Our molecular biology labs copy DNA in small plastic tubes that must be stepped through set temperatures, dozens of times a run.
We need a benchtop 96-well PCR thermal cycler that any technician can load and start.

1. Volume: 3,000 a year.
2. It takes one half-skirted ANSI/SLAS 96-well 0.2 mL plate (127.76 x 85.48 mm, 8 x 12 wells at 9 mm pitch), closed with film or with domed caps that stand 3 mm higher. It also takes single 0.2 mL tubes, from a handful to 96. The tubes taper at 17 degrees included and need a 5.6 mm hole mouth.
3. It holds any temperature from 4 to 99 °C, and changes at 2 °C/s or faster both ways, in rooms up to 30 °C.
4. At 95 °C all wells agree within 1 °C.
5. Nothing may condense under the caps: the surface above them reaches 100 °C within 10 minutes. It presses on a full plate with 150 to 350 N.
6. One hand opens and closes it, with at most 30 N. The lid stays open by itself. Its handle stands a 50 N pull.
7. The case is at most 240 mm wide and 400 mm deep. It must open fully on a 600 mm deep bench against a wall, under a shelf at 400 mm.
8. Mass: at most 7 kg.
9. Mains of 100 to 240 V through an IEC 60320 C14 inlet, drawing at most 500 W.
10. Programs are entered on the instrument with gloved hands. Our data cable carries RS-232 on a mini-DIN 8 plug.
11. A 20 mL spill over the samples or keys must not reach live parts. Surfaces are wiped with 70% ethanol.
12. Heating stops by itself if the controls fail. The instrument must pass IEC 61010-1.

# The design

**What the numbers ask for**

Holding 4 °C in a 30 °C room needs active cooling, so a resistance heater with a fan is out. Peltier modules heat and cool from the same face, and reversing the current changes direction. The speed then depends on how little metal they must heat. At 2 °C/s, every 100 J/K of block costs 200 W.

The second load case is the lid. Up to 350 N may press on the plate, and caps vary by 3 mm, so the force must come through springs. It must also find a short way back to whatever carries the block.

**Stacking everything in 240 mm of width**

A 24 V, 350 W supply measures 115 x 215 x 30 mm. Beside a 169 mm wide thermal section it would make the case 284 mm wide. I put it on the floor, with the fan, heat sink, block and lid above it. The case becomes 210 mm wide, about 354 mm deep and 211 mm high with the lever down.

This puts mains under the wet area, so water needs a planned way out. The block stands in a pan whose floor falls to a drain tube, and the tube ends below the chassis. A silicone sponge collar closes the gap between block and pan. A polycarbonate shield roofs the supply and the back of the mains inlet.

**A block that is mostly air**

A solid aluminium block of 110 x 74 x 11.5 mm with 96 wells would hold about 195 J/K. I keep a 3.5 mm base and leave a 7 mm pillar round each well. That leaves about 45 cm³, or 122 g x 0.9 J/gK = 110 J/K. At 2 °C/s it takes 220 W, plus the samples. Four 66 W modules put in 264 W of electrical heat before they pump any.

The modules are 48 x 35 mm in a two by two grid. They reach 51 mm from the centre, and the outermost well centres lie at 49.5 mm, so every well's centre lies over a module.

Modules need firm, even pressure. Screws along the block's two short ends would carry 4 x 1,114 N across 110 mm. The base would see 4,456 x 110 / 8 / 151 mm³ = 406 MPa, beyond the yield of 6061-T6. Instead one M4 screw passes through the centre hole of each module into a boss between four wells. Two nested disc springs, set by 0.3 mm, give 2 x 557 N, or 0.67 MPa on each module, and follow the stack as it expands.

**Getting the heat out**

A 40 K cooling step at 2 °C/s lasts 20 s and sends (220 + 264) x 20 = 9.7 kJ into the sink. The extruded sink weighs just under 1 kg, so it warms by about 11 K even with no air. Its 29 fins are 19 mm tall and 139 mm long. A 92 mm fan below blows up into them. A film baffle closes the front, so the air leaves through the honeycomb in the rear wall. A second baffle stops it from turning back to the fan.

**Pressing the plate without loading the hinge**

A latch at the lid's front edge is the obvious choice. With 275 N at the block's centre, the hinge would carry 275 x 58.5 / 154 = 104 N through plastic knuckles. I put the clamp on the load's own line instead.

Two 3 mm cams of nickel-plated C45 turn with the lever. Each has a hook that passes under a roller on the cradle, and a curved track that drives a roller on a crossbar downward. The crossbar pushes a steel yoke down 4 mm, and four springs press the heated platen on the plate. The reaction goes from track to hook inside the same cam, so the shell and hinge stay out of it.

The springs have 1.6 mm wire, 5.5 active coils and a rate of 5.5 N/mm. They are preloaded by 7.5 mm. Film adds 2 mm: 4 x 5.5 x 9.5 = about 210 N. Domed caps add 5 mm: 275 N. The tracks pass dead centre by 6 degrees, so the springs themselves hold the lever shut.

**Opening below a shelf**

The lever rises 72 degrees to free the hooks, and the same pull then lifts the lid. The lid stops at 100 degrees, past its balance point, when its tail meets a hood on the deck. The raised handle sweeps 174 mm round the hinge, which sits at 169.5 mm, so the highest point of the swing is 344 mm. Open, the handle reaches 134 mm behind the case.

**Keys and protection**

There are 18 keys of 15 x 7 mm and four arrows of 7 x 7 mm, in rows at least 12 mm apart. A rubber membrane below the console has 3.2 mm holes that grip the 3.5 mm switch stems and close the key holes. Bimetal cut-outs on block (120 °C) and sink (85 °C) sit in series with the coil of the power relay. The platen's heater has its own, at 130 °C.

**Making 3,000 a year**

The case's front and sides, the console, lever covers, lid and deck are injection moulded. That asks for even walls of about 2.5 mm, draft, and cored bosses. The deck is glass-filled PBT because it surrounds the hot block. The lid is polycarbonate and the case PC-ABS, all flame retardant.

Sheet parts need no dies of their own at this volume. The aluminium chassis is turret punched. The galvanised cradle and the steel carrier and yoke are laser cut. All are then folded, so most holes keep clear of the bends; the cradle's slot for the drain tube and the honeycomb's lowest holes run through them. Block and platen are milled. Films, the lid's seal and the membrane are cut with steel-rule dies; the block's gasket is moulded.

Bought: supply, fan, Peltier modules, foil heater, display, power entry with switch and fuses, 695 bearings, disc springs, sensors, cut-outs and fasteners.

**Order of assembly**

1. Fit nuts, feet, inlet, supply and drip shield to the chassis.
2. Build the thermal stack upside down on the block and tighten it evenly.
3. Mount stack, baffles, fan, driver board and deck on the cradle, and lower it into the chassis.
4. Build the platen, yoke, carrier, shell and lever as one lid, and slide in the hinge pin.
5. Add the console, then the rails, which trap the pin, then the side panels.

**Check against the brief**

1. Volume: met; every process above suits 3,000 a year.
2. Plates and tubes: met for plates and full sets of tubes, with 8 x 12 wells at 9 mm, 5.6 mm wide at the mouth and tapering at 17 degrees. Missed for a handful of single tubes: the force isn't adjustable, and even 210 N on eight tubes is 26 N each. They need a tray that shares the load.
3. Range and speed: to be tested. At 2 °C/s the modules' 264 W covers the bare block's 220 W; whether pumped heat covers samples, plate and losses must be worked out from the modules' curves. Cooling and the 4 °C hold in a 30 °C room depend on the real modules and airflow.
4. Agreement of wells: to be tested; I estimate a spread of 0.4 °C.
5. Lid: force met by calculation, 210 to 275 N where 150 to 350 N is asked. Warm-up to be tested: 140 J/K x 80 K / 50 W = 224 s before losses.
6. Hand force: to be tested. On domed caps 190 N x 7.4 mm/rad / 108 mm = 13 N, and I estimate 16 N with friction. Staying open: met, as the lid balances at 78 degrees and stops at 100. The 50 N pull: to be tested. It puts 10 MPa under the handle's screws, but with the lid open it acts 160 mm from the hinge and the lid's tail bears at most 26 mm from it, so tail and hood take 50 x 160 / 26 = 308 N. The tail's two fins, 3.2 mm thick and 16 mm deep, then see 308 x 26 / 273 mm³ = 29 MPa, about half of polycarbonate's yield before any notch.
7. Space: met, at 210 x 354 mm (limit 240 x 400), 488 mm deep when open (600) and 344 mm high in the swing (400).
8. Mass: met, 6.1 kg of 7 kg.
9. Mains: met. Modules, heater, fan and display take 318 W, about 375 W at the plug if the supply is 85% efficient, below the 500 W allowed.
10. Keys and serial socket: the socket is a mini-DIN 8, but its RS-232 levels and pin order must still be matched to your cable. Gloved use to be tested; if a finger catches two keys, the rows must move apart.
11. Spills and ethanol: to be tested. Drained liquid ends up on the bench under the instrument; that stays open until a catch tray is added.
12. Safety: cut-outs fitted; that they stop the heating when the controls fail, and IEC 61010-1, to be tested.

One tight spot remains. The rear corners of the lever's side covers pass under the lid's edge with 0.75 mm to spare, so those mouldings need close control.

design.py (build123d, millimetres) builds the pieces and their assembly, and ends with product, the parts list, where each made piece names the folder of its shop programs. Its other words: bodies: what moves as one, the first standing still; joins: how the copies of a body hold; joints: a tree, each at 0 in the pose drawn; after: joints that move first; stops: copies that meet at the end of a range; followers: pushed along until they touch; springs: their two ends; order: each copy with the way it comes from, and how far; show: about six seconds of the product at work; along: threaded on before the wire is fixed; pushed: stays until it is moved on; yearly: how many are made in a year; spec: the ratings, loads, sizes and flows of such a product; harnesses: wires and cables with their ends, holds and runs, cut to length. Part 1 of 3:

FILE: design.py
"""Sizes run from the rear (y = 0) to the front, and +x is the user's left."""
import math
from functools import cache

from build123d import *


# ---- Mouldings
WALL, RIB, DRAFT, GAP = 2.5, 1.5, 0.7, 0.3
HALF = 105  # half the case's width
SKIN = HALF - WALL  # inner face of the flanks
CORNER_R = 5.5
RETURN_X = 87.3  # the flanks' returns end here
CROWN_Y, CROWN_Z, CROWN_R = 110, 210.5, 465  # one arc over fins, cover and handle
TOP_REAR_Y, FIN_Y, FIN_FOOT_Y = 14, 140, 165
SEAM = (5, 162), (175, 141.5), (349, 90)  # between rail and side panel
BACK = (0, 90), (2, 24), (5, 8)  # rear edge, down from the seam
CHIN, TOE = (308, 24), (304, 8)
SKIRT_X, SKIRT_Z = 99, 24
CASE_SCREWS = (21, 16), (289.5, 16)
RAIL_SCREWS = (45, 148), (252, 111)
LUG_YS = 22, 180, 225, 320  # tuck the side panel behind the rail
SERIAL = 279.5, 114.5
BOW_R, NOSE_LEAN = 845, 3.5  # the console's front

# ---- Console: x across, y down the slope from the window's rear edge, z out of the face
DESK_AT, DESK_TILT, DESK_R, DESK_HALF = (213.5, 158.5), 17, 265, 87
DESK = Location((0, *DESK_AT), (-DESK_TILT, 0, 0))
OVERLAY_L, OVERLAY_T, WINDOW_L, WINDOW_T = 131.5, 0.5, 63, 0.8
VIEW_W, VIEW_L, VIEW_Y = 130, 37, 31.5
KEY_W, KEY_L, KEY_H, KEY_Z, KEY_PITCH, KEY_ROWS, SOFT_KEY_Y = 15, 7, 5, -2, 26.3, (87, 99, 111, 123), 71.5
KEYS = [(k * KEY_PITCH, SOFT_KEY_Y) for k in (2, 1, 0, -1, -2)] + [(k * KEY_PITCH, y) for y in KEY_ROWS for k in (1, 0, -1)] + [(69, KEY_ROWS[2])]
ARROWS = [(-61 + dx, KEY_ROWS[2] + dy) for dx, dy in ((0, -12), (12, 0), (-12, 0), (0, 12))]
PCB, PCB_Z, SWITCH_H, STEM_D, KEY_TRAVEL, MEMBRANE_T = 1.6, -8.5, 9.5, 3.5, 0.25, 0.5
KEYBOARD = -80, 80, 64, 133  # x0, x1, y0, y1
KEYBOARD_SCREWS = (39.5, 79), (-39.5, 79), (13, 79), (13, 111), (-13, 111), (52, 111), (-61, 111), (-75, 76)
DISPLAY_SCREWS = [(x, VIEW_Y + y) for x in (-76, 76) for y in (-24, 24)]
DESK_SCREWS, DESK_DEPTH, DISPLAY_PLUG = ((-25, -17), (105, -16)), 22, (40, 22)
SOCKET_AT = (DESK.inverse() * Pos(-HALF, *SERIAL)).position
DIN_PINS = (8.5, -1.3), (8.5, 1.3), (8.5, -3.4), (11, -1.3), (8.5, 3.4), (11, -3.4), (11, 1.3), (11, 3.4)  # mini-DIN 8, 1 to 8, behind its face
DIN_LEGS = (4.7, 0), (5.5, -6.75), (5.5, 6.75)  # of its shell
SOCKET_HOLES = {d: [(GAP - SKIN + x, SOCKET_AT.Y + y) for x, y in points] for d, points in ((0.9, DIN_PINS), (2.3, DIN_LEGS))}
LOUVRE_TILT, LOUVRE_L, LOUVRE_BOW, LOUVRE_T = 58, 90, 4, 3
LOUVRE = Location((0, 299.5, 12), (LOUVRE_TILT, 0, 0))  # y up the slope, z inward
LOUVRE_SCREWS, LOUVRE_STAND = [(x, y) for x in (-28, 28) for y in (13, 77)], 8

# ---- Chassis and cradle
K_FACTOR = 0.38
FOOT_H, FEET = 8, [(x, y) for x in (-83, 83) for y in (16, 282)]
CHASSIS_T, CHASSIS_X, REAR_Y, FRONT_Y = 1.2, 93, 8, 296
FLOOR_Z = FOOT_H + CHASSIS_T
JOGGLE_Z, JOGGLE_L, JOGGLE_ANGLE, GRILLE_LEAN, GRILLE_L, GRILLE_X = 99, 10, 45, 4, 55.5, 101.5
HEX_AF, HEX_COLUMN, HEX_ROW, HEX_FIRST = 6.3, 7.1, 7.85, 2.4
INLET_X, INLET_Z, INLET_CUT = -72, 43.5, (28, 56)
REAR_SCREW_X, REAR_SCREW_Z, PIP_X, PIP_D, PIP_H = 65, 92, 55, 3, 0.6
SUPPLY_AT, SUPPLY_HOLES = (13, 127.5), [(x, y) for x in (-25, 25) for y in (-75, 75)]
SUPPLY_W, SUPPLY_H, FILM, ROOF_Z, ROOF_Y, INLET_HOOD = 115, 30, 0.8, 54, (10, 238), (-92, 74)
WEEP_HOLES = [(x, y) for x in (-83, 83) for y in (60, 200)]
EARTH_AT, TIE_MOUNTS = (-62, 118), ((-64, 170), (-64, 225))
EARTH_RINGS = FLOOR_Z, FLOOR_Z + 4.9  # the inlet's earth lies lowest, under a nut of its own
SHEET, CRADLE_X, CRADLE_Y, SHELF_Z, HATCH_Y = 1.5, 84.5, (30, 335), 101, 260
LEG_SCREWS = (-50, 278), (50, 278)
FAN_Y, FAN_S, FAN_T, FAN_PITCH, FAN_BORE, FAN_HUB = 112, 92, 25, 82.5, 88.2, 37
FAN_SCREWS = [(i * FAN_PITCH / 2, j * FAN_PITCH / 2) for i in (-1, 1) for j in (-1, 1)]
DRIVER_Y, DRIVER, STANDOFF = 210, (-75, 75, -38, 46), 8
DRIVER_Z = SHELF_Z - SHEET + STANDOFF
DRIVER_SCREWS = [(x, y) for x in (-70, 0, 70) for y in (DRIVER[2] + 4.5, DRIVER[3] - 4.5)]
CLINCH = {3: (4.2, 6.3, 1.5), 4: (5.4, 7.9, 2), 5: (6.4, 8.7, 2)}  # shank, body, height

# ---- The power entry's two-pole switch, about the rocker's pivot; z points out of the face
ROCKER_AT, ROCKER_TILT, ROCKER_W, ROCKER_HEEL = (0, -1, 4), 9, 12.6, (8.2, -3)
TRUNNION_D, TRUNNION_L, POLE_YS, BARREL_D, BARREL_L = 1.2, 1, (-3.5, 3.5), 4.2, 10
TOGGLE_D, TOGGLE_L, TOGGLE_STROKE = 2.4, 5, 1.5  # the plunger
TOGGLE_WIRE, TOGGLE_SPRING_D, TOGGLE_COILS, TOGGLE_FREE, TOGGLE_FITTED = 0.3, 2.3, 10, 9, 6.5  # its spring
BLADE_L, BLADE_W, BLADE_T, BLADE_TOP, BLADE_TILT = 14, 4, 0.6, 0.75, 15
FULCRUM_Z, TERMINAL_T, TERMINAL_H, CONTACT_L = -12, 0.8, 3, 2

# ---- Thermal stack, about the block's middle
BLOCK_Y = 105
SINK_X, SINK_Y, SINK_Z, SINK_BASE = 72, (27, 166), 137, 11
FIN_T, FIN_H, FIN_PITCH, FIN_COUNT, SINK_LEG_X = 1.6, 19, 4.5, 29, 66.7
SINK_SCREWS = [(x, y) for x in (-73, 73) for y in (-45, 45)]
PELTIER_W, PELTIER_L, PELTIER_T, LEAD_Y, LEAD_L, LEAD_D, LEAD_PITCH = 48, 35, 4, 12, 20, 1.9, 5
BLOCK_Z = SINK_Z + PELTIER_T
BLOCK_W, BLOCK_L, BLOCK_R, BLOCK_BASE, BLOCK_H, PILLAR_D = 110, 74, 5, 3.5, 11.5, 7
PITCH, COLUMNS, ROWS, WELL_D, WELL_DEPTH, WELL_ANGLE = 9, 12, 8, 5.6, 10, 17  # 0.2 mL PCR tubes on the ANSI/SLAS 4 grid
WELL_FLOOR = 3  # clear of the tube's tip
BLOCK_SCREWS = [(x * PITCH, y * PITCH) for x in (-3, 3) for y in (-2, 2)]  # one through the middle of each module
BLOCK_TAP, SPOT_D, SPOT_Z = 8, 16, 130
DISC_T, DISC_CONE, SEAT_T = 0.6, 0.1, 1  # two nested discs, set 0.3, press a module with 1100 N
PROBE_X, PROBE_D, PROBE_GROOVE, PROBE_Y, LEADS_END = 1, 1.8, 2, (-5, 30), 55
CUTOUT_Y, CUTOUT_T, CUTOUT_LEAD_X = -7, 2.4, -1.8
LUG_AT, LUG_L, TAB_AT, TAB_L = (-34, 55.5), 12, (38, 55.5), 14  # the sink's sensor and cut-out
PLATE_W, PLATE_L, TUBE_L = 127.76, 85.48, 20.5  # ANSI/SLAS 1 footprint
PLATE_Z = 163.5  # top of the seated plate
GASKET_T, COLLAR_T, COLLAR_GAP, SEAL_T, SEAL_SEAT = 6, 4, 2.8, 4, 1  # closed-cell sponge, squeezed by a third
FOAM_SINK = 0.4  # sponge is drawn at its free thickness, sunk into both faces
DECK_Z, DECK_REAR_Y, DECK_FRONT_Y, COVER_X, PAN_W, PAN_L = 165, 4.5, 164, 86.8, 148, 96
PAN_WALL, PAN_DRAFT, PAN_Z, PAN_FALL, FINGER_ROOM = 2, 2, 143.7, 0.5, (160, 40)
DRAIN_AT, DRAIN_D, DRAIN_BORE, SPIGOT_L = (76.5, BLOCK_Y - 15), 8, 6, 10
PAN_SCREWS = [(x, y) for x in (-66, 66) for y in (-21, 21)]
DECK_CUPS, DECK_RIBS, DECK_RIB_H = ((-55, -62), (55, -62)), (-46, -27, -9, 9, 27, 46), 8
CABLE_HOLE, DECK_TIE = (74, 22), (58, 22)

# ---- Cover and clamp; the lever's pieces are drawn clamped
HINGE, HINGE_R, HINGE_D, HINGE_X = (9.5, 169.5), 4, 2.5, 86.5
RIM_Z = HINGE[1] - HINGE_R
OPEN, TAIL_L, TAIL_OFFSET, HOOD_Y = 100, 26, 15, (30, 43.5)
KNUCKLE_X, KNUCKLE_W, POCKET_XS, POCKET_W, POCKET_Z = 34, 34, (-69.5, 0, 69.5), 14, 175
COVER_TOP_Y, COVER_FRONT_Y, WING_X, WING_Y = 135, 163.5, 101.8, 80
PIVOT, LEVER_UP = (BLOCK_Y, 179), 72
CHEEK_Y, NOSE_Y, NOSE_R, GRIP_Z = 82, 219, 1275, 189
CAM_X, CAM_T, PIN_D = 87.5, 3, 6
CAM_R, STROKE, PAST_CENTRE, HOOK_R = 21, 4, 6, 25
ROLLER_BORE, ROLLER_D, ROLLER_W, ROLLER_X = 5, 13, 4, CAM_X - 0.2  # ball bearing 695
HOOK_FACE, HOOK_BACK, TRACK_W = HOOK_R + ROLLER_D / 2 + 0.1, 39, ROLLER_D + 0.4
HOOK_TIP, HOOK_END, HOOK_DRAW, HOOK_RAMP = -79 - LEVER_UP, -88, 3, 55
DETENT_R, DETENT_ANGLE, DETENT_D, BALL_D, BALL_STROKE = 28, 6, 2, 3, 0.9
PLUNGER_X, BALL_IN = CAM_X - GAP, BALL_STROKE - GAP - (BALL_D - math.sqrt(BALL_D**2 - DETENT_D**2)) / 2  # the seated ball is pushed in so far
LEVER_SCREWS = (153, 198), (173, 197)
CAM_HOLES = [(y - PIVOT[0], z - PIVOT[1]) for y, z in LEVER_SCREWS]
CARRIER_T, CARRIER_X, CARRIER_Z, CARRIER_Y = 2, 83.5, 166.5, (34, 158)
CARRIER_SCREWS = *DECK_CUPS, (-69, 38), (69, 38)
PLATEN_W, PLATEN_L, PLATEN_R, PLATEN_T, PLATEN_Z, HEATER_TAB = 120, 82, 4, 6, PLATE_Z + 2, (36, -30)
PLATEN_LIFT = 5  # 2 on a film-sealed plate, 5 on domed caps
GUIDES, GUIDE_L, PLATEN_GAP = [(x, y) for x in (-51.5, 51.5) for y in (-18, 18)], 20, 1.5
YOKE_X, EAR_W, LEG_X, LEG_YS, LEG_W = 62, 18, 71, (-21, 21), 10
SPRING_WIRE, SPRING_D, SPRING_COILS, SPRING_FREE, SPRING_SEAT = 1.6, 14, 5.5, 29, 3  # in all 210 N on film, 275 N on domed caps
SPRING_L = SPRING_SEAT + GUIDE_L - SHEET
HEATER_Z = PLATEN_Z + PLATEN_T
SPRING_Z = HEATER_Z - SPRING_SEAT
YOKE_Z, BAR_Z, CATCH_Z = SPRING_Z + SPRING_L, PIVOT[1] + CAM_R, PIVOT[1] - HOOK_R
BAR_D, BAR_NECK, BAR_X, BAR_SHOULDER, JOURNAL_D, GROOVE = 8, 7, 94, CARRIER_X - CARRIER_T - 0.2, 5.85, 0.75
STUD_D, RIVET_D, RIVET_HEAD, RIVET_H = 10, 5, 7, 0.8
HIGH = Align.CENTER, Align.CENTER, Align.MAX
CUT, KEEP = Mode.SUBTRACT, Mode.INTERSECT


# ---- Geometry shared by the pieces
def sin(angle):
    return math.sin(math.radians(angle))


def cos(angle):
    return math.cos(math.radians(angle))


def tan(angle):
    return math.tan(math.radians(angle))


def polar(r, angle, about=(0, 0)):
    return about[0] + r * cos(angle), about[1] + r * sin(angle)


def side(x=0):
    return Plane.YZ.offset(x)


def level(z):
    return Plane.XY.offset(z)


def on_block(points):
    return [(x, BLOCK_Y + y) for x, y in points]


def crown(y):
    return y, CROWN_Z - CROWN_R + math.sqrt(CROWN_R**2 - (y - CROWN_Y) ** 2)


def desk(y, z=0):
    return tuple((DESK * Pos(0, y, z)).position)[1:]


def patch(x0, x1, y0, y1, r=0):
    with BuildSketch() as sketch:
        with Locations(((x0 + x1) / 2, (y0 + y1) / 2)):
            Rectangle(abs(x1 - x0), abs(y1 - y0))
        if r:
            fillet(sketch.vertices(), r)
    return sketch.sketch


def pads(w, l, r=0, at=((0, 0),)):
    with BuildSketch() as sketch:
        with Locations(*at):
            add(patch(-w / 2, w / 2, -l / 2, l / 2, r))
    return sketch.sketch


def rounded(shape, r):
    with BuildSketch() as sketch:
        add(shape)
        fillet(sketch.vertices(), r)
    return sketch.sketch


def discs(d, at=((0, 0),)):
    with BuildSketch() as sketch:
        with Locations(*at):
            Circle(d / 2)
    return sketch.sketch


def outline(*points):
    with BuildSketch() as sketch:
        Polygon(*points, align=None)
    return sketch.sketch


def prism(sketch, plane, depth, angle=0, both=False):
    """The sketch extruded from the plane; with a draft angle it narrows as it goes."""
    solids = []
    for face in sketch.faces():
        with BuildPart() as part:
            extrude(face, abs(depth), dir=(0, 0, math.copysign(1, depth)), both=both)
            if angle:
                draft(part.faces().filter_by(Plane.XY, reverse=True), Plane.XY, angle * math.copysign(1, depth))
        solids.append(plane * part.part.solid())
    return Part(solids)


def across(sketch, half=200):
    return prism(sketch, side(), half, both=True)


def turned(*points):
    """Revolves (radius, z) points about Z."""
    with BuildPart() as part:
        with BuildSketch(Plane.XZ):
            Polygon(*points, align=None)
        revolve(axis=Axis.Z)
    return part.part


def allowance(t, angle):
    return math.radians(abs(angle)) * t * (1 + K_FACTOR)


def gain(t, angle=90):
    """From a bend's line in the flat to the corner of the folded mid-planes."""
    return 1.5 * t * tan(abs(angle) / 2) - allowance(t, angle) / 2


def folded(flat, t, bends):
    """Folds a blank at an inside radius of t. A bend is (from, to, angle), its flap on the left, outer flaps first."""
    frames = [Plane((*a, 0), x_dir=Vector(b) - Vector(a), z_dir=(0, 0, 1)) for a, b, _ in bends]
    zones = [f * patch(0, math.dist(a, b), -allowance(t, angle) / 2, allowance(t, angle) / 2) for f, (a, b, angle) in zip(frames, bends)]
    flaps = [(face, [Solid.extrude(face, (0, 0, t))]) for face in (flat - zones).faces()]
    for frame, (a, b, angle) in zip(frames, bends):
        width = allowance(t, angle)
        spans = (flat & Edge.make_line(a, b)).edges()
        root, flap = (min(flaps, key=lambda f: f[0].distance_to(spans[0].center() + frame.y_dir * s * width)) for s in (-1, 1))
        axis = Axis(frame.from_local_coords((0, -width / 2, 2 * t if angle > 0 else -t)), frame.x_dir * math.copysign(1, angle))
        root[1].extend(s.translate(-frame.y_dir * width).rotate(axis, abs(angle)) for s in flap[1])
        root[1].extend(Solid.revolve(Face.extrude(e.translate(-frame.y_dir * width / 2), (0, 0, t)), abs(angle), axis) for e in spans)
    return Part() + root[1]


def wall_bends(x, t, y0, y1):
    """Two walls that fold up, their outer faces at +-x."""
    line = x - t / 2 - gain(t)
    return [((line, y1), (line, y0), 90), ((-line, y0), (-line, y1), 90)]


def up_wall(x, t, height):
    """Where a height over the underside lies in the flat of such a wall."""
    return x - t - 2 * gain(t) + height


# ---- Flanks
def flank_outline():
    drop = math.degrees(math.asin(sin(DESK_TILT) - (DESK_AT[0] - FIN_FOOT_Y) / DESK_R))
    foot = polar(DESK_R, 90 - drop, desk(0, -DESK_R))
    with BuildSketch() as sketch:
        with BuildLine():
            Polyline(*BACK[1:], TOE, CHIN, SEAM[2], desk(140), desk(0))
            RadiusArc(desk(0), foot, -DESK_R)
            Line(foot, crown(FIN_Y))
            RadiusArc(crown(FIN_Y), crown(TOP_REAR_Y), -CROWN_R)
            Line(crown(TOP_REAR_Y), SEAM[0])
            ThreePointArc(SEAM[0], *BACK[:2])
        make_face()
    return sketch.sketch


def under_seam(grow):
    arc = Edge.make_three_point_arc(*SEAM)
    return discs(2 * (arc.radius + grow), [arc.arc_center]) & patch(-20, 380, 0, 200)


def seam_z(y):
    arc = Edge.make_three_point_arc(*SEAM)
    return arc.arc_center.Y + math.sqrt(arc.radius**2 - (y - arc.arc_center.X) ** 2)


@cache
def flank_body(inset):
    with BuildSketch() as sketch:
        add(flank_outline())
        if inset:
            offset(amount=-inset, kind=Kind.INTERSECTION)
    with BuildPart() as part:
        add(prism(sketch.sketch, side(HALF - inset), RETURN_X - HALF, -DRAFT if inset else DRAFT))
        fillet([e for e in part.edges().group_by(Axis.X)[-1] if e.center().Y > 300], CORNER_R - inset)
    return part.part


@cache
def rail():
    with BuildPart() as part:
        add(flank_body(0))
        add(flank_body(WALL), mode=CUT)
        add(prism(under_seam(GAP / 2), side(HALF + 1), -20, -DRAFT), mode=CUT)
        add(prism(outline((0, 197), (100, 197), (100, 177), (170, 177), (170, 220), (0, 220)), side(SKIN), -20, -DRAFT), mode=CUT)  # leaves the thin fin
        gutter = outline((7.5, 168.7), (58, 168.7), (66, 137), (146, 137), (166, 167),
                         (163.8, 167.6), (145, 138.8), (67.4, 138.8), (59.4, 170.5), (7.5, 170.5))  # under the cam
        add(prism(gutter, side(SKIN), RETURN_X - SKIN, DRAFT))
        add(prism(pads(RIB + GAP, 16, at=[(y, z + 13) for y, z in RAIL_SCREWS]), side(SKIN), RETURN_X - SKIN, DRAFT))
        forks = [(y + s * (RIB + 0.2), seam_z(y) + 4.3) for y in LUG_YS[1:3] for s in (-1, 1)]  # the side panel braces the cradle
        add(prism(pads(RIB, 7, at=forks), side(SKIN), -5, DRAFT))
        add(prism(discs(11, RAIL_SCREWS), side(SKIN), CRADLE_X - SKIN, DRAFT))
        add(rail_cups(), mode=CUT)
        add(across(discs(3.4, RAIL_SCREWS)), mode=CUT)
    return part.part


def rail_cups():
    return prism(discs(7.2, RAIL_SCREWS), side(SKIN), CRADLE_X + WALL - SKIN, DRAFT)


def case_cups():
    return prism(discs(9.5, CASE_SCREWS), side(SKIRT_X), CHASSIS_X + WALL - SKIRT_X, DRAFT)


def skirt_step(inset):
    """What lies outside and under the side panel's stepped foot."""
    x, z = SKIRT_X - inset, SKIRT_Z + inset
    return prism(outline((x, 0), (x, z - 1), (x + 12, z + 1), (x + 12, 0)), Plane.XZ, 400, both=True)


@cache
def side_panel():
    with BuildPart() as room:
        add(flank_body(WALL))
        add(prism(patch(REAR_Y, FRONT_Y + 3, 0, 15), side(SKIN), -20, -DRAFT))
        add(skirt_step(WALL), mode=CUT)
    with BuildPart() as part:
        add(flank_body(0))
        add(skirt_step(0), mode=CUT)
        add(room.part, mode=CUT)
        add(prism(under_seam(-GAP / 2), side(HALF), -20, 1), mode=KEEP)
        add(prism(patch(-5, 20, 0, 170), side(CHASSIS_X + GAP), -10), mode=CUT)
        add(prism(patch(-5, 20, JOGGLE_Z + 3, 170), side(GRILLE_X + GAP), -20, -DRAFT), mode=CUT)  # room for the grille's wing
        add(prism(patch(6.8, 8.6, 150, 161.3), side(SKIN), -10, DRAFT))  # backs the wing's corner
        add(prism(pads(RIB, 14, at=[(y, seam_z(y) - 3) for y in LUG_YS]), side(SKIN), -5, DRAFT))
        add(prism(discs(13, CASE_SCREWS), side(SKIRT_X - WALL), CHASSIS_X + WALL - SKIRT_X, DRAFT))
        add(case_cups(), mode=CUT)
        add(across(discs(4.5, CASE_SCREWS)), mode=CUT)
    return part.part


def make_left_rail():
    return rail()


def make_right_rail():
    with BuildPart() as part:
        add(rail().mirror(Plane.YZ))
        add(prism(discs(13.6, [SERIAL]), side(-HALF), 3, DRAFT), mode=CUT)
    return part.part


def make_left_panel():
    return side_panel()


def make_right_panel():
    with BuildPart() as part:
        add(side_panel().mirror(Plane.YZ))
        add(prism(Location(SERIAL, -DESK_TILT) * pads(17, 16, 0.5), side(-HALF), 3, DRAFT), mode=CUT)
    return part.part


# ---- Console
def console_body(inset, half=200):
    with BuildSketch() as profile:
        add(discs(2 * (DESK_R - inset), [desk(0, -DESK_R)]))
        add(outline(desk(0, -inset), desk(160, -inset), desk(160, -90), desk(0, -90)))
        add(outline(desk(-49, 5), desk(-46, -90), desk(200, -90), desk(200, 5)), mode=KEEP)
    with BuildPart() as part:
        add(across(profile.sketch, half))
        with Locations(Location((0, *SEAM[2]), (NOSE_LEAN, 0, 0)) * Pos(0, -math.sqrt(BOW_R**2 - DESK_HALF**2))):
            Cylinder(BOW_R - inset, 400, mode=KEEP)
    return DESK.inverse() * part.part


def tapered(half, top, slope):
    """All between two side planes, +-half at the height top, that close in downward by slope degrees."""
    return prism(outline(*[(s * (half + dz * tan(slope)), top + dz) for s, dz in ((1, 50), (-1, 50), (-1, -90), (1, -90))]), Plane.XZ, 400, both=True)


def key_holes():
    return pads(KEY_W + 0.8, KEY_L + 0.8, 1.9, KEYS) + pads(KEY_L + 0.8, KEY_L + 0.8, 1.9, ARROWS)


def make_console():
    bosses = *KEYBOARD_SCREWS, *DISPLAY_SCREWS
    with BuildPart() as part:
        add(console_body(0) & tapered(DESK_HALF, 0, DRAFT))
        add(console_body(WALL) & tapered(CRADLE_X, -8, -DRAFT), mode=CUT)
        add(console_body(WALL) & prism(pads(400, 400), level(-DESK_DEPTH), -90), mode=CUT)
        add(DESK.inverse() * prism(pads(900, 900), level(SEAM[2][1]), -90), mode=CUT)
        add(prism(patch(-90, 90, -0.1, OVERLAY_L + 0.1), level(-OVERLAY_T), 1), mode=CUT)
        add(prism(key_holes() + pads(VIEW_W + 1, VIEW_L + 1, 1.5, [(0, VIEW_Y)]), level(-WALL), WALL, DRAFT), mode=CUT)
        add(prism(discs(5.8, bosses), level(-WALL), PCB_Z + WALL, DRAFT))
        add(prism(pads(164, RIB, at=[(0, -2), (0, -18)]), level(-WALL), -14, DRAFT))
        add(prism(discs(2.3, bosses), level(PCB_Z), 7), mode=CUT)
        add(across(discs(3.4, DESK_SCREWS)), mode=CUT)
        add(prism(pads(20, 20, at=[(-CRADLE_X, SOCKET_AT.Y)]), level(PCB_Z + 2), -30, -3), mode=CUT)  # for the board's tongue
    return part.part


def overlay_flat():
    return patch(GAP - DESK_HALF, DESK_HALF - GAP, 0, OVERLAY_L, 0.5) - key_holes() - pads(VIEW_W, VIEW_L, 1.5, [(0, VIEW_Y)])


def make_overlay():
    return prism(overlay_flat(), Plane.XY, OVERLAY_T)


def window_flat():
    return patch(GAP - DESK_HALF, DESK_HALF - GAP, 0, WINDOW_L, 0.5)


def make_window():
    return prism(window_flat(), Plane.XY, WINDOW_T)


def membrane_flat():
    """Shuts the key holes from below and grips each switch's stem."""
    return patch(-82, 82, WINDOW_L, OVERLAY_L, 2) - discs(STEM_D - 0.3, KEYS + ARROWS) - discs(6.2, KEYBOARD_SCREWS)


def make_key_membrane():
    return prism(membrane_flat(), Plane.XY, MEMBRANE_T)


def make_key_cap(width=KEY_W):
    with BuildPart() as part:
        add(prism(pads(width, KEY_L, 1.5), Plane.XY, KEY_H, 1))
        fillet(part.edges().group_by(Axis.Z)[-1], 0.8)
        ribs = discs(1, [polar(STEM_D / 2 + 0.4, 45 + 90 * k) for k in range(4)])  # each crushes by 0.1 on the switch's stem
        add(prism(discs(STEM_D + 0.3) - ribs, Plane.XY, PCB_Z + SWITCH_H - KEY_Z), mode=CUT)
        add(spindle([(STEM_D / 2 + 0.3, 0), (STEM_D / 2 - 0.2, 0.8)]), mode=CUT)
        if width > KEY_L:
            add(prism(pads(3.2, 4.2, 0.5, [(-4.5, 0), (4.5, 0)]), Plane.XY, KEY_H - 1.8, 1), mode=CUT)
    return part.part


def make_arrow_key_cap():
    return make_key_cap(KEY_L)


def louvre_face(inset):
    """All that lies behind the louvre's bowed face."""
    with BuildSketch() as section:
        with BuildLine():
            bow = Spline([(x, inset + LOUVRE_BOW * ((x / DESK_HALF) ** 2 - 1)) for x in range(-120, 121, 12)])
            Polyline(bow @ 1, (120, 60), (-120, 60), bow @ 0)
        make_face()
    return prism(section.sketch, Plane.XZ, 200, both=True)


def make_louvre():
    slots = pads(53, 4, 0.5, [(x, 9 + 8 * k) for x in (-56, 0, 56) for k in range(10)])
    with BuildPart() as part:
        add(prism(patch(-DESK_HALF, DESK_HALF, 0, LOUVRE_L), level(4), -10, DRAFT))
        add(louvre_face(LOUVRE_T), mode=CUT)
        add(louvre_face(0), mode=KEEP)
        add(prism(slots, level(-5), 10, DRAFT), mode=CUT)
        add((prism(discs(5.8, LOUVRE_SCREWS), level(LOUVRE_STAND), -12, -DRAFT) + prism(pads(RIB, 62, at=[(-28, 45), (28, 45)]), level(5), -9, -DRAFT)) & louvre_face(LOUVRE_T))
        add(prism(discs(2.3, LOUVRE_SCREWS), level(LOUVRE_STAND), -8.5), mode=CUT)
    return part.part


# ---- Deck and cover
DETENT, DETENT_HOLE = polar(DETENT_R, DETENT_ANGLE, PIVOT), polar(DETENT_R, DETENT_ANGLE - LEVER_UP)  # they meet when the lever is raised


def pin_slot(x, width, way, reach):
    """Half a hinge bore, open upward (1) or downward (-1); alternate halves hold the pin."""
    r = HINGE_D / 2 + 0.08
    with BuildSketch() as profile:
        Circle(r)
        add(outline(polar(r, -2 * way), (r + reach * tan(2), way * reach), (-r - reach * tan(2), way * reach), polar(r, 180 + 2 * way)))
    return across(Pos(HINGE) * profile.sketch) & Pos(x, 0) * tapered(width / 2, HINGE[1], way)


def pan_plan(grow=0):
    """The pan, with a recess for a finger at each end of the plate."""
    return rounded(pads(PAN_W + 2 * grow, PAN_L + 2 * grow) + pads(*[size + 2 * grow for size in FINGER_ROOM]), 2.5)


def deck_hollows():
    """What opens upward: the pan, whose floor falls to the drain, the seal's seat, the screw cups and the knuckles' windows."""
    with BuildPart() as part:
        add(prism(Pos(0, BLOCK_Y) * pan_plan(), level(DECK_Z - SEAL_SEAT), BLOCK_Z - DECK_Z, PAN_DRAFT))
        split(bisect_by=Plane(Location((0, 0, PAN_Z), (0, PAN_FALL, 0))))
        add(prism(discs(9, on_block(PAN_SCREWS)), level(BLOCK_Z), BLOCK_BASE, 5), mode=CUT)  # the screws stand above the wet floor
        add(prism(Pos(0, BLOCK_Y) * pan_plan(SEAL_T + 0.8), level(DECK_Z), -SEAL_SEAT, 1))
        add(prism(discs(9, on_block(DECK_CUPS)), level(DECK_Z), SINK_Z + WALL - DECK_Z, 1))
        add([pin_slot(x, POCKET_W, 1, 4) for x in (-KNUCKLE_X, KNUCKLE_X)])
    return part.part


def deck_cores():
    """What opens downward: the way of the cover's tail, and the knuckles' ends."""
    with BuildPart() as part:
        add(prism(patch(-7.4, 7.4, 7.3, HOOD_Y[1] - 3), level(HINGE[1] + TAIL_OFFSET), -31, -DRAFT))
        for x in (-KNUCKLE_X, KNUCKLE_X):
            add([pin_slot(x + s * 12, 10.6, -1, 8) for s in (-1, 1)])
            add(prism(pads(16, 2.6, at=[(x, HINGE[0])]), level(DECK_Z - WALL), 3.5, 1))
    return part.part


def make_deck():
    under, knuckles = DECK_Z - WALL, [(x, HINGE[0]) for x in (-KNUCKLE_X, KNUCKLE_X)]
    rim = lambda inset: patch(inset - COVER_X, COVER_X - inset, HOOD_Y[0] + inset, DECK_FRONT_Y - inset)
    with BuildPart() as part:
        add(prism(patch(-COVER_X, COVER_X, DECK_REAR_Y, DECK_FRONT_Y), level(under), WALL, DRAFT))
        add(prism(pads(15, 9, 3, [CABLE_HOLE]), level(DECK_Z), -WALL, 1), mode=CUT)
        fillet(part.faces().sort_by(Axis.Z)[-1].inner_wires()[0].edges(), 1.5)
        add(prism(pads(4, 2, 0.5, [(DECK_TIE[0], DECK_TIE[1] + dy) for dy in (-3, 3)]), level(DECK_Z), -WALL, 1), mode=CUT)
        add(prism(pads(KNUCKLE_W, 7.5, at=[(x, y - 0.75) for x, y in knuckles]), level(DECK_Z), HINGE[1] + 3 - DECK_Z, 1))
        add(prism(rim(0.2) - rim(1.8), level(DECK_Z), RIM_Z - DECK_Z))  # turns spills to the pan and limits the seal's squeeze
        add(prism(patch(-CARRIER_X, CARRIER_X, HOOD_Y[0], HOOD_Y[0] + 2), level(DECK_Z), WALL, 1))  # kerb before the hinge's openings
        add(prism(Pos(0, BLOCK_Y) * pan_plan(PAN_WALL), level(under), BLOCK_Z - under, PAN_DRAFT))  # drip pan
        add(prism(pads(PAN_W + 14, PAN_L + 14, 5, [(0, BLOCK_Y)]), level(under), -SEAL_SEAT, 1))
        add(prism(patch(-10.3, 10.3, *HOOD_Y), level(DECK_Z), HINGE[1] + TAIL_OFFSET + WALL - DECK_Z, 1))  # the open cover's tail bears under it
        add(prism(pads(1.8, 42, at=[(x, 35) for x in DECK_RIBS]) + pads(140, 1.8, at=[(0, 14)]), level(under), -DECK_RIB_H, DRAFT))
        add(prism(discs(13, on_block(DECK_CUPS)), level(under), SINK_Z - under, 1))
        add(prism(discs(6.5, on_block(PAN_SCREWS)), level(BLOCK_Z), -PELTIER_T, 1))
        add(prism(discs(DRAIN_BORE + 0.6, [DRAIN_AT]), level(BLOCK_Z), -SPIGOT_L, DRAFT))
        add(deck_hollows(), mode=CUT)
        add(prism(Pos(0, BLOCK_Y) * block_plan(COLLAR_GAP + 0.15), level(BLOCK_Z), BLOCK_BASE, 5), mode=CUT)
        add(prism(discs(3.4, on_block([*PAN_SCREWS, *DECK_CUPS])), level(SINK_Z), 8), mode=CUT)
        add(prism(discs(4.2, [DRAIN_AT]), level(BLOCK_Z - SPIGOT_L), SPIGOT_L + BLOCK_BASE, DRAFT), mode=CUT)
        add(deck_cores(), mode=CUT)
    return part.part


def cover_lean():
    """Of the cover's rear face, which touches the round about the hinge."""
    dy, dz = Vector(crown(TOP_REAR_Y)).X - HINGE[0], crown(TOP_REAR_Y)[1] - HINGE[1]
    return math.degrees(math.atan2(dy, dz) + math.asin(HINGE_R / math.hypot(dy, dz)))


def cover_profile(inset):
    lean = cover_lean()
    top, foot = Vector(crown(COVER_TOP_Y)), Vector(COVER_FRONT_Y, RIM_Z)
    with BuildSketch() as sketch:
        with BuildLine():
            Polyline(crown(TOP_REAR_Y), polar(60, -90 - lean, crown(TOP_REAR_Y)), foot + (foot - top) / 2, top)
            RadiusArc(top, crown(TOP_REAR_Y), -CROWN_R)
        make_face()
        fillet(sketch.vertices().sort_by(Axis.Y)[-1], 5)
        if inset:
            offset(amount=-inset, kind=Kind.INTERSECTION)
    return sketch.sketch


def cover_recesses(grow):
    """The two bays for the deck's knuckles and the three pockets over the hinge pin."""
    with BuildPart() as part:
        for x in (-KNUCKLE_X, KNUCKLE_X):
            bay = across(outline((-5, 160), (TOP_REAR_Y + grow, 160), (TOP_REAR_Y + grow + 50 * tan(DRAFT), 210), (-5, 210)))
            add(bay & Pos(x, 0) * tapered(KNUCKLE_W / 2 + 0.25 + grow, RIM_Z, 4.5))
        for x in POCKET_XS:
            y, z = HINGE[0] + 1.6 + grow, 160 if grow else POCKET_Z
            add(across(outline((-5, z), (y, z), (y + 40 * tan(1), z + 40), (-5, z + 40))) & Pos(x, 0) * tapered(POCKET_W / 2 + grow, HINGE[1], 1))
    return part.part


def cover_slots(way):
    return [pin_slot(x + dx, width, way, 6) for x in POCKET_XS for dx, width in ([(0, POCKET_W)] if way > 0 else [(-13, 12.6), (13, 12.6)])]


def cover_tail():
    """Two fins under the hinge, whose front edges lie level when the cover is open. A cross rib takes their moment."""
    knee, y = polar(TAIL_OFFSET, 90 - OPEN, HINGE), HOOD_Y[1] + 2
    tip = polar(TAIL_L, -OPEN, knee)
    fin = across(outline(knee, tip, (13, tip[1]), (8, 167), (12.5, 167), (12.5, 190), (15, 199.5), (y, 204.8), (y, 189), (29, 189), (knee[0] + 0.3, 183)))
    rib = prism(pads(110, RIB, at=[(0, y)]), level(186), 18.8, -0.55)
    return [rib, *[fin & Pos(x, 0) * tapered(1.6, RIM_Z, 0.55) for x in (-4.9, 4.9)]]


def make_cover_shell():
    bosses = on_block(CARRIER_SCREWS)
    with BuildSketch() as heel:  # rounded so that it swings
        add(outline(HINGE, polar(8, 180 - cover_lean(), HINGE), (0, 160), (HINGE[0], 160)))
        add(discs(2 * HINGE_R, [HINGE]), mode=CUT)
    with BuildSketch() as wing:
        add(cover_profile(0))
        add(discs(2 * (CROWN_R - WALL), [(CROWN_Y, CROWN_Z - CROWN_R)]), mode=CUT)
        y, z = crown(WING_Y)
        add(outline((0, 190), (y - 26, 190), (y, z - 0.5), (y, 220), (0, 220)), mode=KEEP)  # set back so that the cheeks swing under it
    with BuildPart() as part:
        add(across(cover_profile(0) - heel.sketch - patch(-20, 200, 100, RIM_Z)) & tapered(COVER_X, CROWN_Z, DRAFT))
        add(across(wing.sketch) & tapered(WING_X, CROWN_Z, DRAFT))
        room = (across(cover_profile(WALL) - outline((0, 100), (7, 100), (8.3, 175), (0, 175))) & tapered(CARRIER_X + GAP, CROWN_Z, -DRAFT)) - cover_recesses(WALL)
        add(room - prism(discs(7.8, bosses), level(CARRIER_Z + CARRIER_T), 45, -0.5), mode=CUT)
        add(cover_tail())
        add(cover_recesses(0), mode=CUT)
        add(cover_slots(1) + cover_slots(-1), mode=CUT)
        add([prism(discs(3.4, pair), level(CARRIER_Z + CARRIER_T), depth, 0.55) for pair, depth in ((bosses[:2], 34), (bosses[2:], 24))], mode=CUT)
        add(across(outline(*[(BLOCK_Y + y, z) for y, z in ((-8.5, 160), (8.5, 160), (5, BAR_Z + 4.5), (-5, BAR_Z + 4.5))])), mode=CUT)  # for pivots and bar
        add(across(Pos(DETENT) * outline((-3.6, -20), (3.6, -20), (3, 3), (-3, 3))), mode=CUT)
    return part.part


def make_hinge_pin():
    return across(discs(HINGE_D), HINGE_X)


# ---- Lever
def nose(inset):
    """All that lies behind the lever's bowed, sloping front."""
    with BuildPart() as part:
        with Locations(Location((0, NOSE_Y, GRIP_Z), (17, 0, 0)) * Pos(0, -math.sqrt(NOSE_R**2 - CAM_X**2))):
            Cylinder(NOSE_R - inset, 300)
    return part.part


def handle_body(inset):
    return across(discs(2 * (CROWN_R - inset), [(CROWN_Y, CROWN_Z - CROWN_R)]) & patch(100, 250, GRIP_Z - inset, 220), 130) & nose(inset)


def make_handle():
    y, z = crown(COVER_TOP_Y + 1.2)
    with BuildPart() as part:
        add(handle_body(0) & tapered(CAM_X + 0.04, 202, DRAFT))
        ribs = prism(pads(200, 1.3, at=[(0, y) for y in (180, 192, 204)]), level(GRIP_Z + 0.5), 20, -DRAFT)
        add((handle_body(WALL) & tapered(CAM_X - WALL, 198, -DRAFT)) - ribs, mode=CUT)
        add(across(outline((90, 220), (y, 220), (y, z - 0.8), (y + 22, 180), (90, 180))), mode=CUT)
        add(across(discs(3.2, LEVER_SCREWS)), mode=CUT)
    return part.part


def cheek_body(inset):
    """Narrow where it lies inside the fin, full width ahead of it."""
    lean, top = 17, discs(2 * (CROWN_R - inset), [(CROWN_Y, CROWN_Z - CROWN_R)])
    with BuildSketch() as profile:
        y, z = NOSE_Y - inset / cos(lean), 166 - 20 * inset
        add(outline((CHEEK_Y - 20 * inset, z), (136 - 2 * inset, z), (182, GRIP_Z + inset), (y - inset * tan(lean), GRIP_Z + inset),
                    (y - 30 * tan(lean), GRIP_Z + 30), (CHEEK_Y - 20 * inset, GRIP_Z + 30)))
        add(top, mode=KEEP)
        add(discs(2 * (58 + inset), [(182, GRIP_Z - 58)]), mode=CUT)
    y, z = crown(FIN_Y)
    step = outline(*[(y + 1.6 + 1.2 * inset + 0.61 * down, z - down) for down in (-15, 50)], (240, 160), (240, 225))
    with BuildPart() as part:
        add(prism(profile.sketch, side(CAM_X + GAP), HALF - inset - CAM_X - GAP, 1))
        fillet(part.edges().group_by(Axis.X)[-1].sort_by(Axis.Y)[-1], 9 - inset)
        add(prism(patch(0, 250, 100, 230), side(WING_X - inset), 5) - prism(step, side(WING_X - inset), 5, 2), mode=CUT)
    return part.part


@cache
def make_left_cheek():
    with BuildPart() as part:
        add(cheek_body(0))
        add(cheek_body(WALL) - prism(discs(6, LEVER_SCREWS), side(CAM_X + CAM_T), 14, -DRAFT), mode=CUT)
        add(prism(discs(2.5, LEVER_SCREWS), side(CAM_X + CAM_T), 11.5, DRAFT), mode=CUT)
    return part.part


def make_right_cheek():
    return make_left_cheek().mirror(Plane.YZ)


def cam_track():
    """The bar's path in the cam: an eccentric arc that passes its dead centre before the clamped stop."""
    low, swing = CAM_R - STROKE, LEVER_UP - PAST_CENTRE
    throw = (CAM_R**2 - low**2) / (2 * (low - CAM_R * cos(swing)))
    radius = lambda a: math.sqrt((low + throw) ** 2 - (throw * sin(a)) ** 2) - throw * cos(a)
    return [polar(radius(a) - (TRACK_W - ROLLER_D) / 2, 90 - PAST_CENTRE - a) for a in (swing, swing / 2, -PAST_CENTRE)]


def hook_ramp(radius):
    """From the hook's tip inward: it draws the cover down on its seal."""
    return [polar(radius + HOOK_DRAW * (1 - u), HOOK_TIP + HOOK_RAMP * u) for u in (0, 0.5, 1)]


def cam_flat(stock=0):
    """About its pivot. The hook passes under the catch roller; the track draws the bar's roller down."""
    tip, inner, outer, edge = HOOK_TIP, HOOK_R - ROLLER_D / 2 - 0.5, HOOK_FACE - stock / 2, DETENT_R + 2
    ramp = hook_ramp(outer)
    with BuildSketch() as sketch:
        with BuildLine():
            Polyline(polar(inner, 170), (-11, 24), (-6, 27.5), (20, 27.5), (72, 21.5), (72, 13.5), (56, 10.5), (40, 2.5), polar(edge, -18))
            RadiusArc(polar(edge, -18), polar(edge, -35), edge)
            Line(polar(edge, -35), polar(HOOK_BACK, -62))
            RadiusArc(polar(HOOK_BACK, -62), polar(HOOK_BACK, tip + 3), HOOK_BACK)
            Polyline(polar(HOOK_BACK, tip + 3), polar(HOOK_BACK - 1.5, tip), ramp[0])
            ThreePointArc(*ramp)
            RadiusArc(ramp[2], polar(outer, HOOK_END), -outer)
            SagittaArc(polar(outer, HOOK_END), polar(inner, HOOK_END), (inner - outer) / 2)
            ThreePointArc(polar(inner, HOOK_END), polar(inner - 0.5, -160), polar(inner, 170))
        make_face()
        SlotArc(Edge.make_three_point_arc(*cam_track()), TRACK_W - stock, mode=CUT)
        Circle((PIN_D - stock) / 2, mode=CUT)
        add(discs(3.1, CAM_HOLES), mode=CUT)
    return sketch.sketch


def make_cam():
    return prism(cam_flat() - discs(DETENT_D, [DETENT_HOLE]), Plane.XY, CAM_T)


def journal(d, start, clip, x):
    """(radius, x) from a shoulder, over a clip's groove, to the end."""
    r = d / 2
    return [(r, start), (r, x), (clip / 2, x), (clip / 2, x + GROOVE), (r, x + GROOVE), (r, BAR_X - 0.4), (r - 0.4, BAR_X)]


ROLLER_CLIP, PIVOT_CLIP = (4, ROLLER_X + ROLLER_W), (5, CAM_X + CAM_T + 0.5)  # DIN 6799: the groove's diameter and place
ROLLER_END = [(BAR_NECK / 2, ROLLER_X), *journal(ROLLER_BORE, ROLLER_X, *ROLLER_CLIP)]
BAR_END = [(BAR_D / 2, BAR_SHOULDER), (BAR_NECK / 2, BAR_SHOULDER), *ROLLER_END]
CATCH_END = [(STUD_D / 2, ROLLER_X - 0.7), (BAR_NECK / 2, ROLLER_X - 0.7), *ROLLER_END]
PIVOT_END = [(STUD_D / 2, CAM_X), *journal(JOURNAL_D, CAM_X, *PIVOT_CLIP)]


def spindle(profile):
    return turned((0, profile[0][1]), *profile, (0, profile[-1][1]))


def riveted_stud(seat, t, end):
    """Its spigot fills the hole in a sheet whose outer face is at x = seat; z = 0 there."""
    rivet = [(RIVET_HEAD / 2, -t - RIVET_H), (RIVET_HEAD / 2, -t), (RIVET_D / 2, -t), (RIVET_D / 2, 0), (STUD_D / 2, 0)]
    return spindle(rivet + [(r, x - seat) for r, x in end])


def make_pivot_stud():
    return riveted_stud(CARRIER_X, CARRIER_T, PIVOT_END)


def make_catch_stud():
    return riveted_stud(CRADLE_X, SHEET, CATCH_END)


def make_pressure_bar():
    return spindle([(r, -z) for r, z in BAR_END[::-1]] + BAR_END)


# ---- Sheet metal
def rear_flat(z):
    """Where a height on the chassis' rear wall lies in its flat."""
    return -up_wall(-REAR_Y, CHASSIS_T, z - FOOT_H)


JOGGLE_Y = rear_flat(JOGGLE_Z) + gain(CHASSIS_T, JOGGLE_ANGLE)
GRILLE_Y = JOGGLE_Y - JOGGLE_L + gain(CHASSIS_T, JOGGLE_ANGLE) + gain(CHASSIS_T, JOGGLE_ANGLE + GRILLE_LEAN)
HEEL_Y = REAR_Y + CHASSIS_T / 2 + gain(CHASSIS_T)
CHASSIS_BENDS = [((HALF, y), (-HALF, y), a) for y, a in ((GRILLE_Y, JOGGLE_ANGLE + GRILLE_LEAN), (JOGGLE_Y, -JOGGLE_ANGLE), (HEEL_Y, 90))]
CHASSIS_BENDS += wall_bends(CHASSIS_X, CHASSIS_T, 14, FRONT_Y + 1)
HONEYCOMB = [(i * HEX_COLUMN, GRILLE_Y - HEX_FIRST - (j + i % 2 / 2) * HEX_ROW) for i in range(-13, 14) for j in range(7 - i % 2)]
PIPS = [(s * PIP_X, rear_flat(REAR_SCREW_Z)) for s in (-1, 1)]
CHASSIS_HOLES = {
    4: [EARTH_AT],
    4.2: [*FEET, *LEG_SCREWS],
    4.5: [(SUPPLY_AT[0] + x, SUPPLY_AT[1] + y) for x, y in SUPPLY_HOLES] + [(s * REAR_SCREW_X, rear_flat(REAR_SCREW_Z)) for s in (-1, 1)] + WEEP_HOLES,
    5.4: [(s * up_wall(CHASSIS_X, CHASSIS_T, z - FOOT_H), y) for s in (-1, 1) for y, z in CASE_SCREWS],
    DRAIN_D + 1: [DRAIN_AT],
}


def chassis_edge():
    """The +x half of the blank's outline, from the grille's top to the front."""
    top, wing, flange = GRILLE_Y - GRILLE_L, GRILLE_Y + 4.5, up_wall(CHASSIS_X, CHASSIS_T, 15)
    return [(GRILLE_X - 7, top), (GRILLE_X - 2.5, top + 4.5), (GRILLE_X - 2.5, top + 8), (GRILLE_X, top + 8), (GRILLE_X, wing), (CHASSIS_X, wing),
            (CHASSIS_X, 11), (CHASSIS_X - 3.5, 11), (CHASSIS_X - 3.5, 15), (flange, 15), (flange, FRONT_Y)]

def make_chassis():
    with BuildSketch() as flat:
        Polygon(*chassis_edge(), *[(-x, y) for x, y in chassis_edge()[::-1]], align=None)
        with Locations(*HONEYCOMB):
            RegularPolygon(HEX_AF / 2, 6, major_radius=False, mode=CUT)
        add(pads(*INLET_CUT, at=[(INLET_X, rear_flat(INLET_Z))]), mode=CUT)
        add([discs(d, at) for d, at in CHASSIS_HOLES.items()], mode=CUT)
    pips, rear = discs(PIP_D, [(s * PIP_X, REAR_SCREW_Z - FOOT_H) for s in (-1, 1)]), Plane.XZ.offset(-REAR_Y)  # half shears that locate the cradle
    return folded(flat.sketch, CHASSIS_T, CHASSIS_BENDS) + prism(pips, rear, -CHASSIS_T - PIP_H) - prism(pips, rear, -PIP_H)


ROOF_X = SUPPLY_W / 2 + FILM
RISER_X = ROOF_X + 4
HOOD_X = RISER_X + INLET_Z + INLET_CUT[1] / 2 - ROOF_Z - 2 * gain(FILM)
SKIRT_Y = INLET_HOOD[1] + 10, 215
SHIELD_BENDS = [((-x, 0), (-x, INLET_HOOD[1] + 1), angle) for x, angle in ((HOOD_X, -90), (RISER_X, 90))]
SHIELD_BENDS += [(a, b, -90) for a, b, _ in wall_bends(ROOF_X, FILM, SKIRT_Y[0] - 1, SKIRT_Y[1] + 1)]


def shield_flat():
    """A roof on two skirts over the supply and its terminals, stepped up over the inlet; x = 0 is the supply's middle."""
    skirt, hood = up_wall(ROOF_X, FILM, ROOF_Z - FLOOR_Z - SUPPLY_H + 10), HOOD_X + SUPPLY_AT[0] - INLET_HOOD[0] - RISER_X
    with BuildSketch() as sketch:
        add(patch(-ROOF_X, ROOF_X, *ROOF_Y) + patch(-skirt, skirt, *SKIRT_Y) + patch(-hood, 0, ROOF_Y[0], INLET_HOOD[1]))
        add(pads(6, 4, at=[(x, y) for x in (-ROOF_X, ROOF_X) for y in (SKIRT_Y[0] - 2, SKIRT_Y[1] + 2)]), mode=CUT)
        fillet(sketch.vertices(), 1)
    return sketch.sketch


def make_drip_shield():
    return folded(shield_flat(), FILM, SHIELD_BENDS)


def leg_y(z):
    """Of the mid-plane of the cradle's front leg, which lies behind the louvre."""
    _, y0, z0 = (LOUVRE * Pos(0, 0, LOUVRE_STAND + SHEET / 2)).position
    return y0 + (z - z0) / tan(LOUVRE_TILT)


KNEE_Y = leg_y(SHELF_Z - SHEET / 2) - gain(SHEET, 180 - LOUVRE_TILT)


def leg_flat(z):
    return KNEE_Y - gain(SHEET, 180 - LOUVRE_TILT) + (SHELF_Z - SHEET / 2 - z) / sin(LOUVRE_TILT)


ANKLE_Y = leg_flat(FLOOR_Z + SHEET / 2) - gain(SHEET, LOUVRE_TILT)
TAB_X, TAB_Y = (PIP_X + 1.7, 76), REAR_Y + CHASSIS_T + SHEET / 2 + gain(SHEET)
CRADLE_BENDS = [((-80, ANKLE_Y), (80, ANKLE_Y), -LOUVRE_TILT), ((-80, KNEE_Y), (80, KNEE_Y), LOUVRE_TILT - 180),
                *[((b + 1, TAB_Y), (a - 1, TAB_Y), -90) for a, b in (TAB_X, (-TAB_X[1], -TAB_X[0]))], *wall_bends(CRADLE_X, SHEET, CRADLE_Y[0] - 1, CRADLE_Y[1] + 1)]
WALL_TIES, GROMMET_AT, GROMMET_D = ((55, 124), (145, 124)), (180, 126), 20


def cradle_flat():
    wall = lambda *points: [(up_wall(CRADLE_X, SHEET, z - SHELF_Z + SHEET), y) for y, z in points]
    foot = lambda y: ANKLE_Y - gain(SHEET, LOUVRE_TILT) + leg_y(FLOOR_Z + SHEET / 2) - y
    tab = lambda z: -up_wall(-REAR_Y - CHASSIS_T, SHEET, SHELF_Z - z)
    top, y, (y0, y1) = DECK_Z - WALL - 0.5, SOCKET_AT.Y, CRADLE_Y
    with BuildSketch() as sketch:
        edge = wall((y0, top), (150, top), desk(-42, -10), desk(y - 11, -8), desk(y - 11, -27), desk(y + 11, -27), desk(y + 11, -8), (y1, 112.5))
        rear = [(0, REAR_Y + CHASSIS_T + 0.7), (SKIN - 0.5, REAR_Y + CHASSIS_T + 0.7), (SKIN - 0.5, y0 - 2), (78, y0 - 2), (78, y0)]  # floors the exhaust's room
        add(outline(*rear, *edge, (80, y1), (76, y1 + 4), (76, foot(271)), (0, foot(271))))
        add(patch(TAB_X[0] - 2, TAB_X[1] + 2, 0, TAB_Y + 3), mode=CUT)
        add(patch(*TAB_X, tab(85), TAB_Y + 3))
        add(discs(CLINCH[3][0], wall(*RAIL_SCREWS, *[desk(*p) for p in DESK_SCREWS])), mode=CUT)
        add(discs(RIVET_D + 0.1, wall((BLOCK_Y, CATCH_Z))), mode=CUT)
        add(discs(CLINCH[4][0], [(REAR_SCREW_X, tab(REAR_SCREW_Z))]), mode=CUT)
        mirror(about=Plane.YZ)
        add(pads(2, 4, 0.5, wall(*[(y, z + dz) for y, z in WALL_TIES for dz in (-3, 3)])) + discs(GROMMET_D, wall(GROMMET_AT)), mode=CUT)
        add(discs(FAN_BORE, [(0, FAN_Y)]) + discs(CLINCH[4][0], [(x, FAN_Y + y) for x, y in FAN_SCREWS]) + discs(4.5, on_block(SINK_SCREWS)), mode=CUT)
        add(Pos(DRAIN_AT) * patch(-4.5, 13, -4.5, 4.5, 4), mode=CUT)  # runs through the bend
        add(discs(CLINCH[3][0], [(x, DRIVER_Y + y) for x, y in DRIVER_SCREWS]), mode=CUT)
        add(patch(-66, 66, HATCH_Y, 330, 6) + patch(-66, 66, leg_flat(75), leg_flat(34), 6), mode=CUT)  # ways for wires and air
        add(discs(3.4, [(x, leg_flat((LOUVRE * Pos(0, y, LOUVRE_STAND + SHEET / 2)).position.Z)) for x, y in LOUVRE_SCREWS] + [(x, foot(y)) for x, y in LEG_SCREWS]), mode=CUT)
    return sketch.sketch


def make_cradle():
    return folded(cradle_flat(), SHEET, CRADLE_BENDS)


CARRIER_BENDS = wall_bends(CARRIER_X, CARRIER_T, CARRIER_Y[0] - 1, CARRIER_Y[1] + 1)
CARRIER_TIE = 24, 41


def carrier_flat():
    x = lambda z: up_wall(CARRIER_X, CARRIER_T, z - CARRIER_Z)
    y0, y1 = CARRIER_Y
    with BuildSketch() as sketch:
        add(outline((0, y0), (x(178), y0), (x(205), 92), (x(205), 122), (x(176), y1 - 8), (79, y1 - 8), (79, y1), (0, y1)))
        add(discs(RIVET_D + 0.1, [(x(PIVOT[1]), BLOCK_Y)]), mode=CUT)
        with Locations((x(BAR_Z - STROKE) + 10, BLOCK_Y)):
            SlotCenterToCenter(21, BAR_NECK + 0.2, mode=CUT)  # guides the pressure bar
        add(discs(CLINCH[5][0], [(x(DETENT[1]), DETENT[0])]) + pads(SHEET + 0.7, LEG_W + 0.8, 0.7, [(LEG_X, BLOCK_Y + y) for y in LEG_YS]), mode=CUT)
        mirror(about=Plane.YZ)
        add(pads(PLATEN_W + 2 * PLATEN_GAP, PLATEN_L + 2 * PLATEN_GAP, PLATEN_R + PLATEN_GAP, [(0, BLOCK_Y)]) + discs(4.3, on_block(CARRIER_SCREWS)), mode=CUT)
        add(patch(-12, 12, y0 - 5, HOOD_Y[1] + 5, 2), mode=CUT)
        add(discs(3.5, [(CARRIER_TIE[0] + dx, CARRIER_TIE[1]) for dx in (-3.5, 3.5)]), mode=CUT)
    return sketch.sketch


def make_carrier():
    return folded(carrier_flat(), CARRIER_T, CARRIER_BENDS)


YOKE_BENDS = [(a, b, -90) for y in LEG_YS for a, b, _ in wall_bends(LEG_X + SHEET / 2, SHEET, y - LEG_W / 2 - 1, y + LEG_W / 2 + 1)]
YOKE_BENDS += wall_bends(YOKE_X, SHEET, -EAR_W / 2 - 1, EAR_W / 2 + 1)


def yoke_flat():
    """Two ears rise to the bar; four legs run in the carrier and keep the platen level and centred."""
    x, leg = up_wall(YOKE_X, SHEET, BAR_Z - YOKE_Z), up_wall(LEG_X + SHEET / 2, SHEET, YOKE_Z + SHEET - PLATEN_Z)
    with BuildSketch() as sketch:
        Rectangle(2 * YOKE_X - 7, 2 * LEG_YS[1])
        RectangleRounded(2 * x + 14, EAR_W, 6)
        add(pads(2 * leg, LEG_W, 1, [(0, y) for y in LEG_YS]))
        add(discs(5.4, GUIDES) + discs(BAR_D + 0.1, [(-x, 0), (x, 0)]), mode=CUT)
    return sketch.sketch


def make_yoke():
    return folded(yoke_flat(), SHEET, YOKE_BENDS)
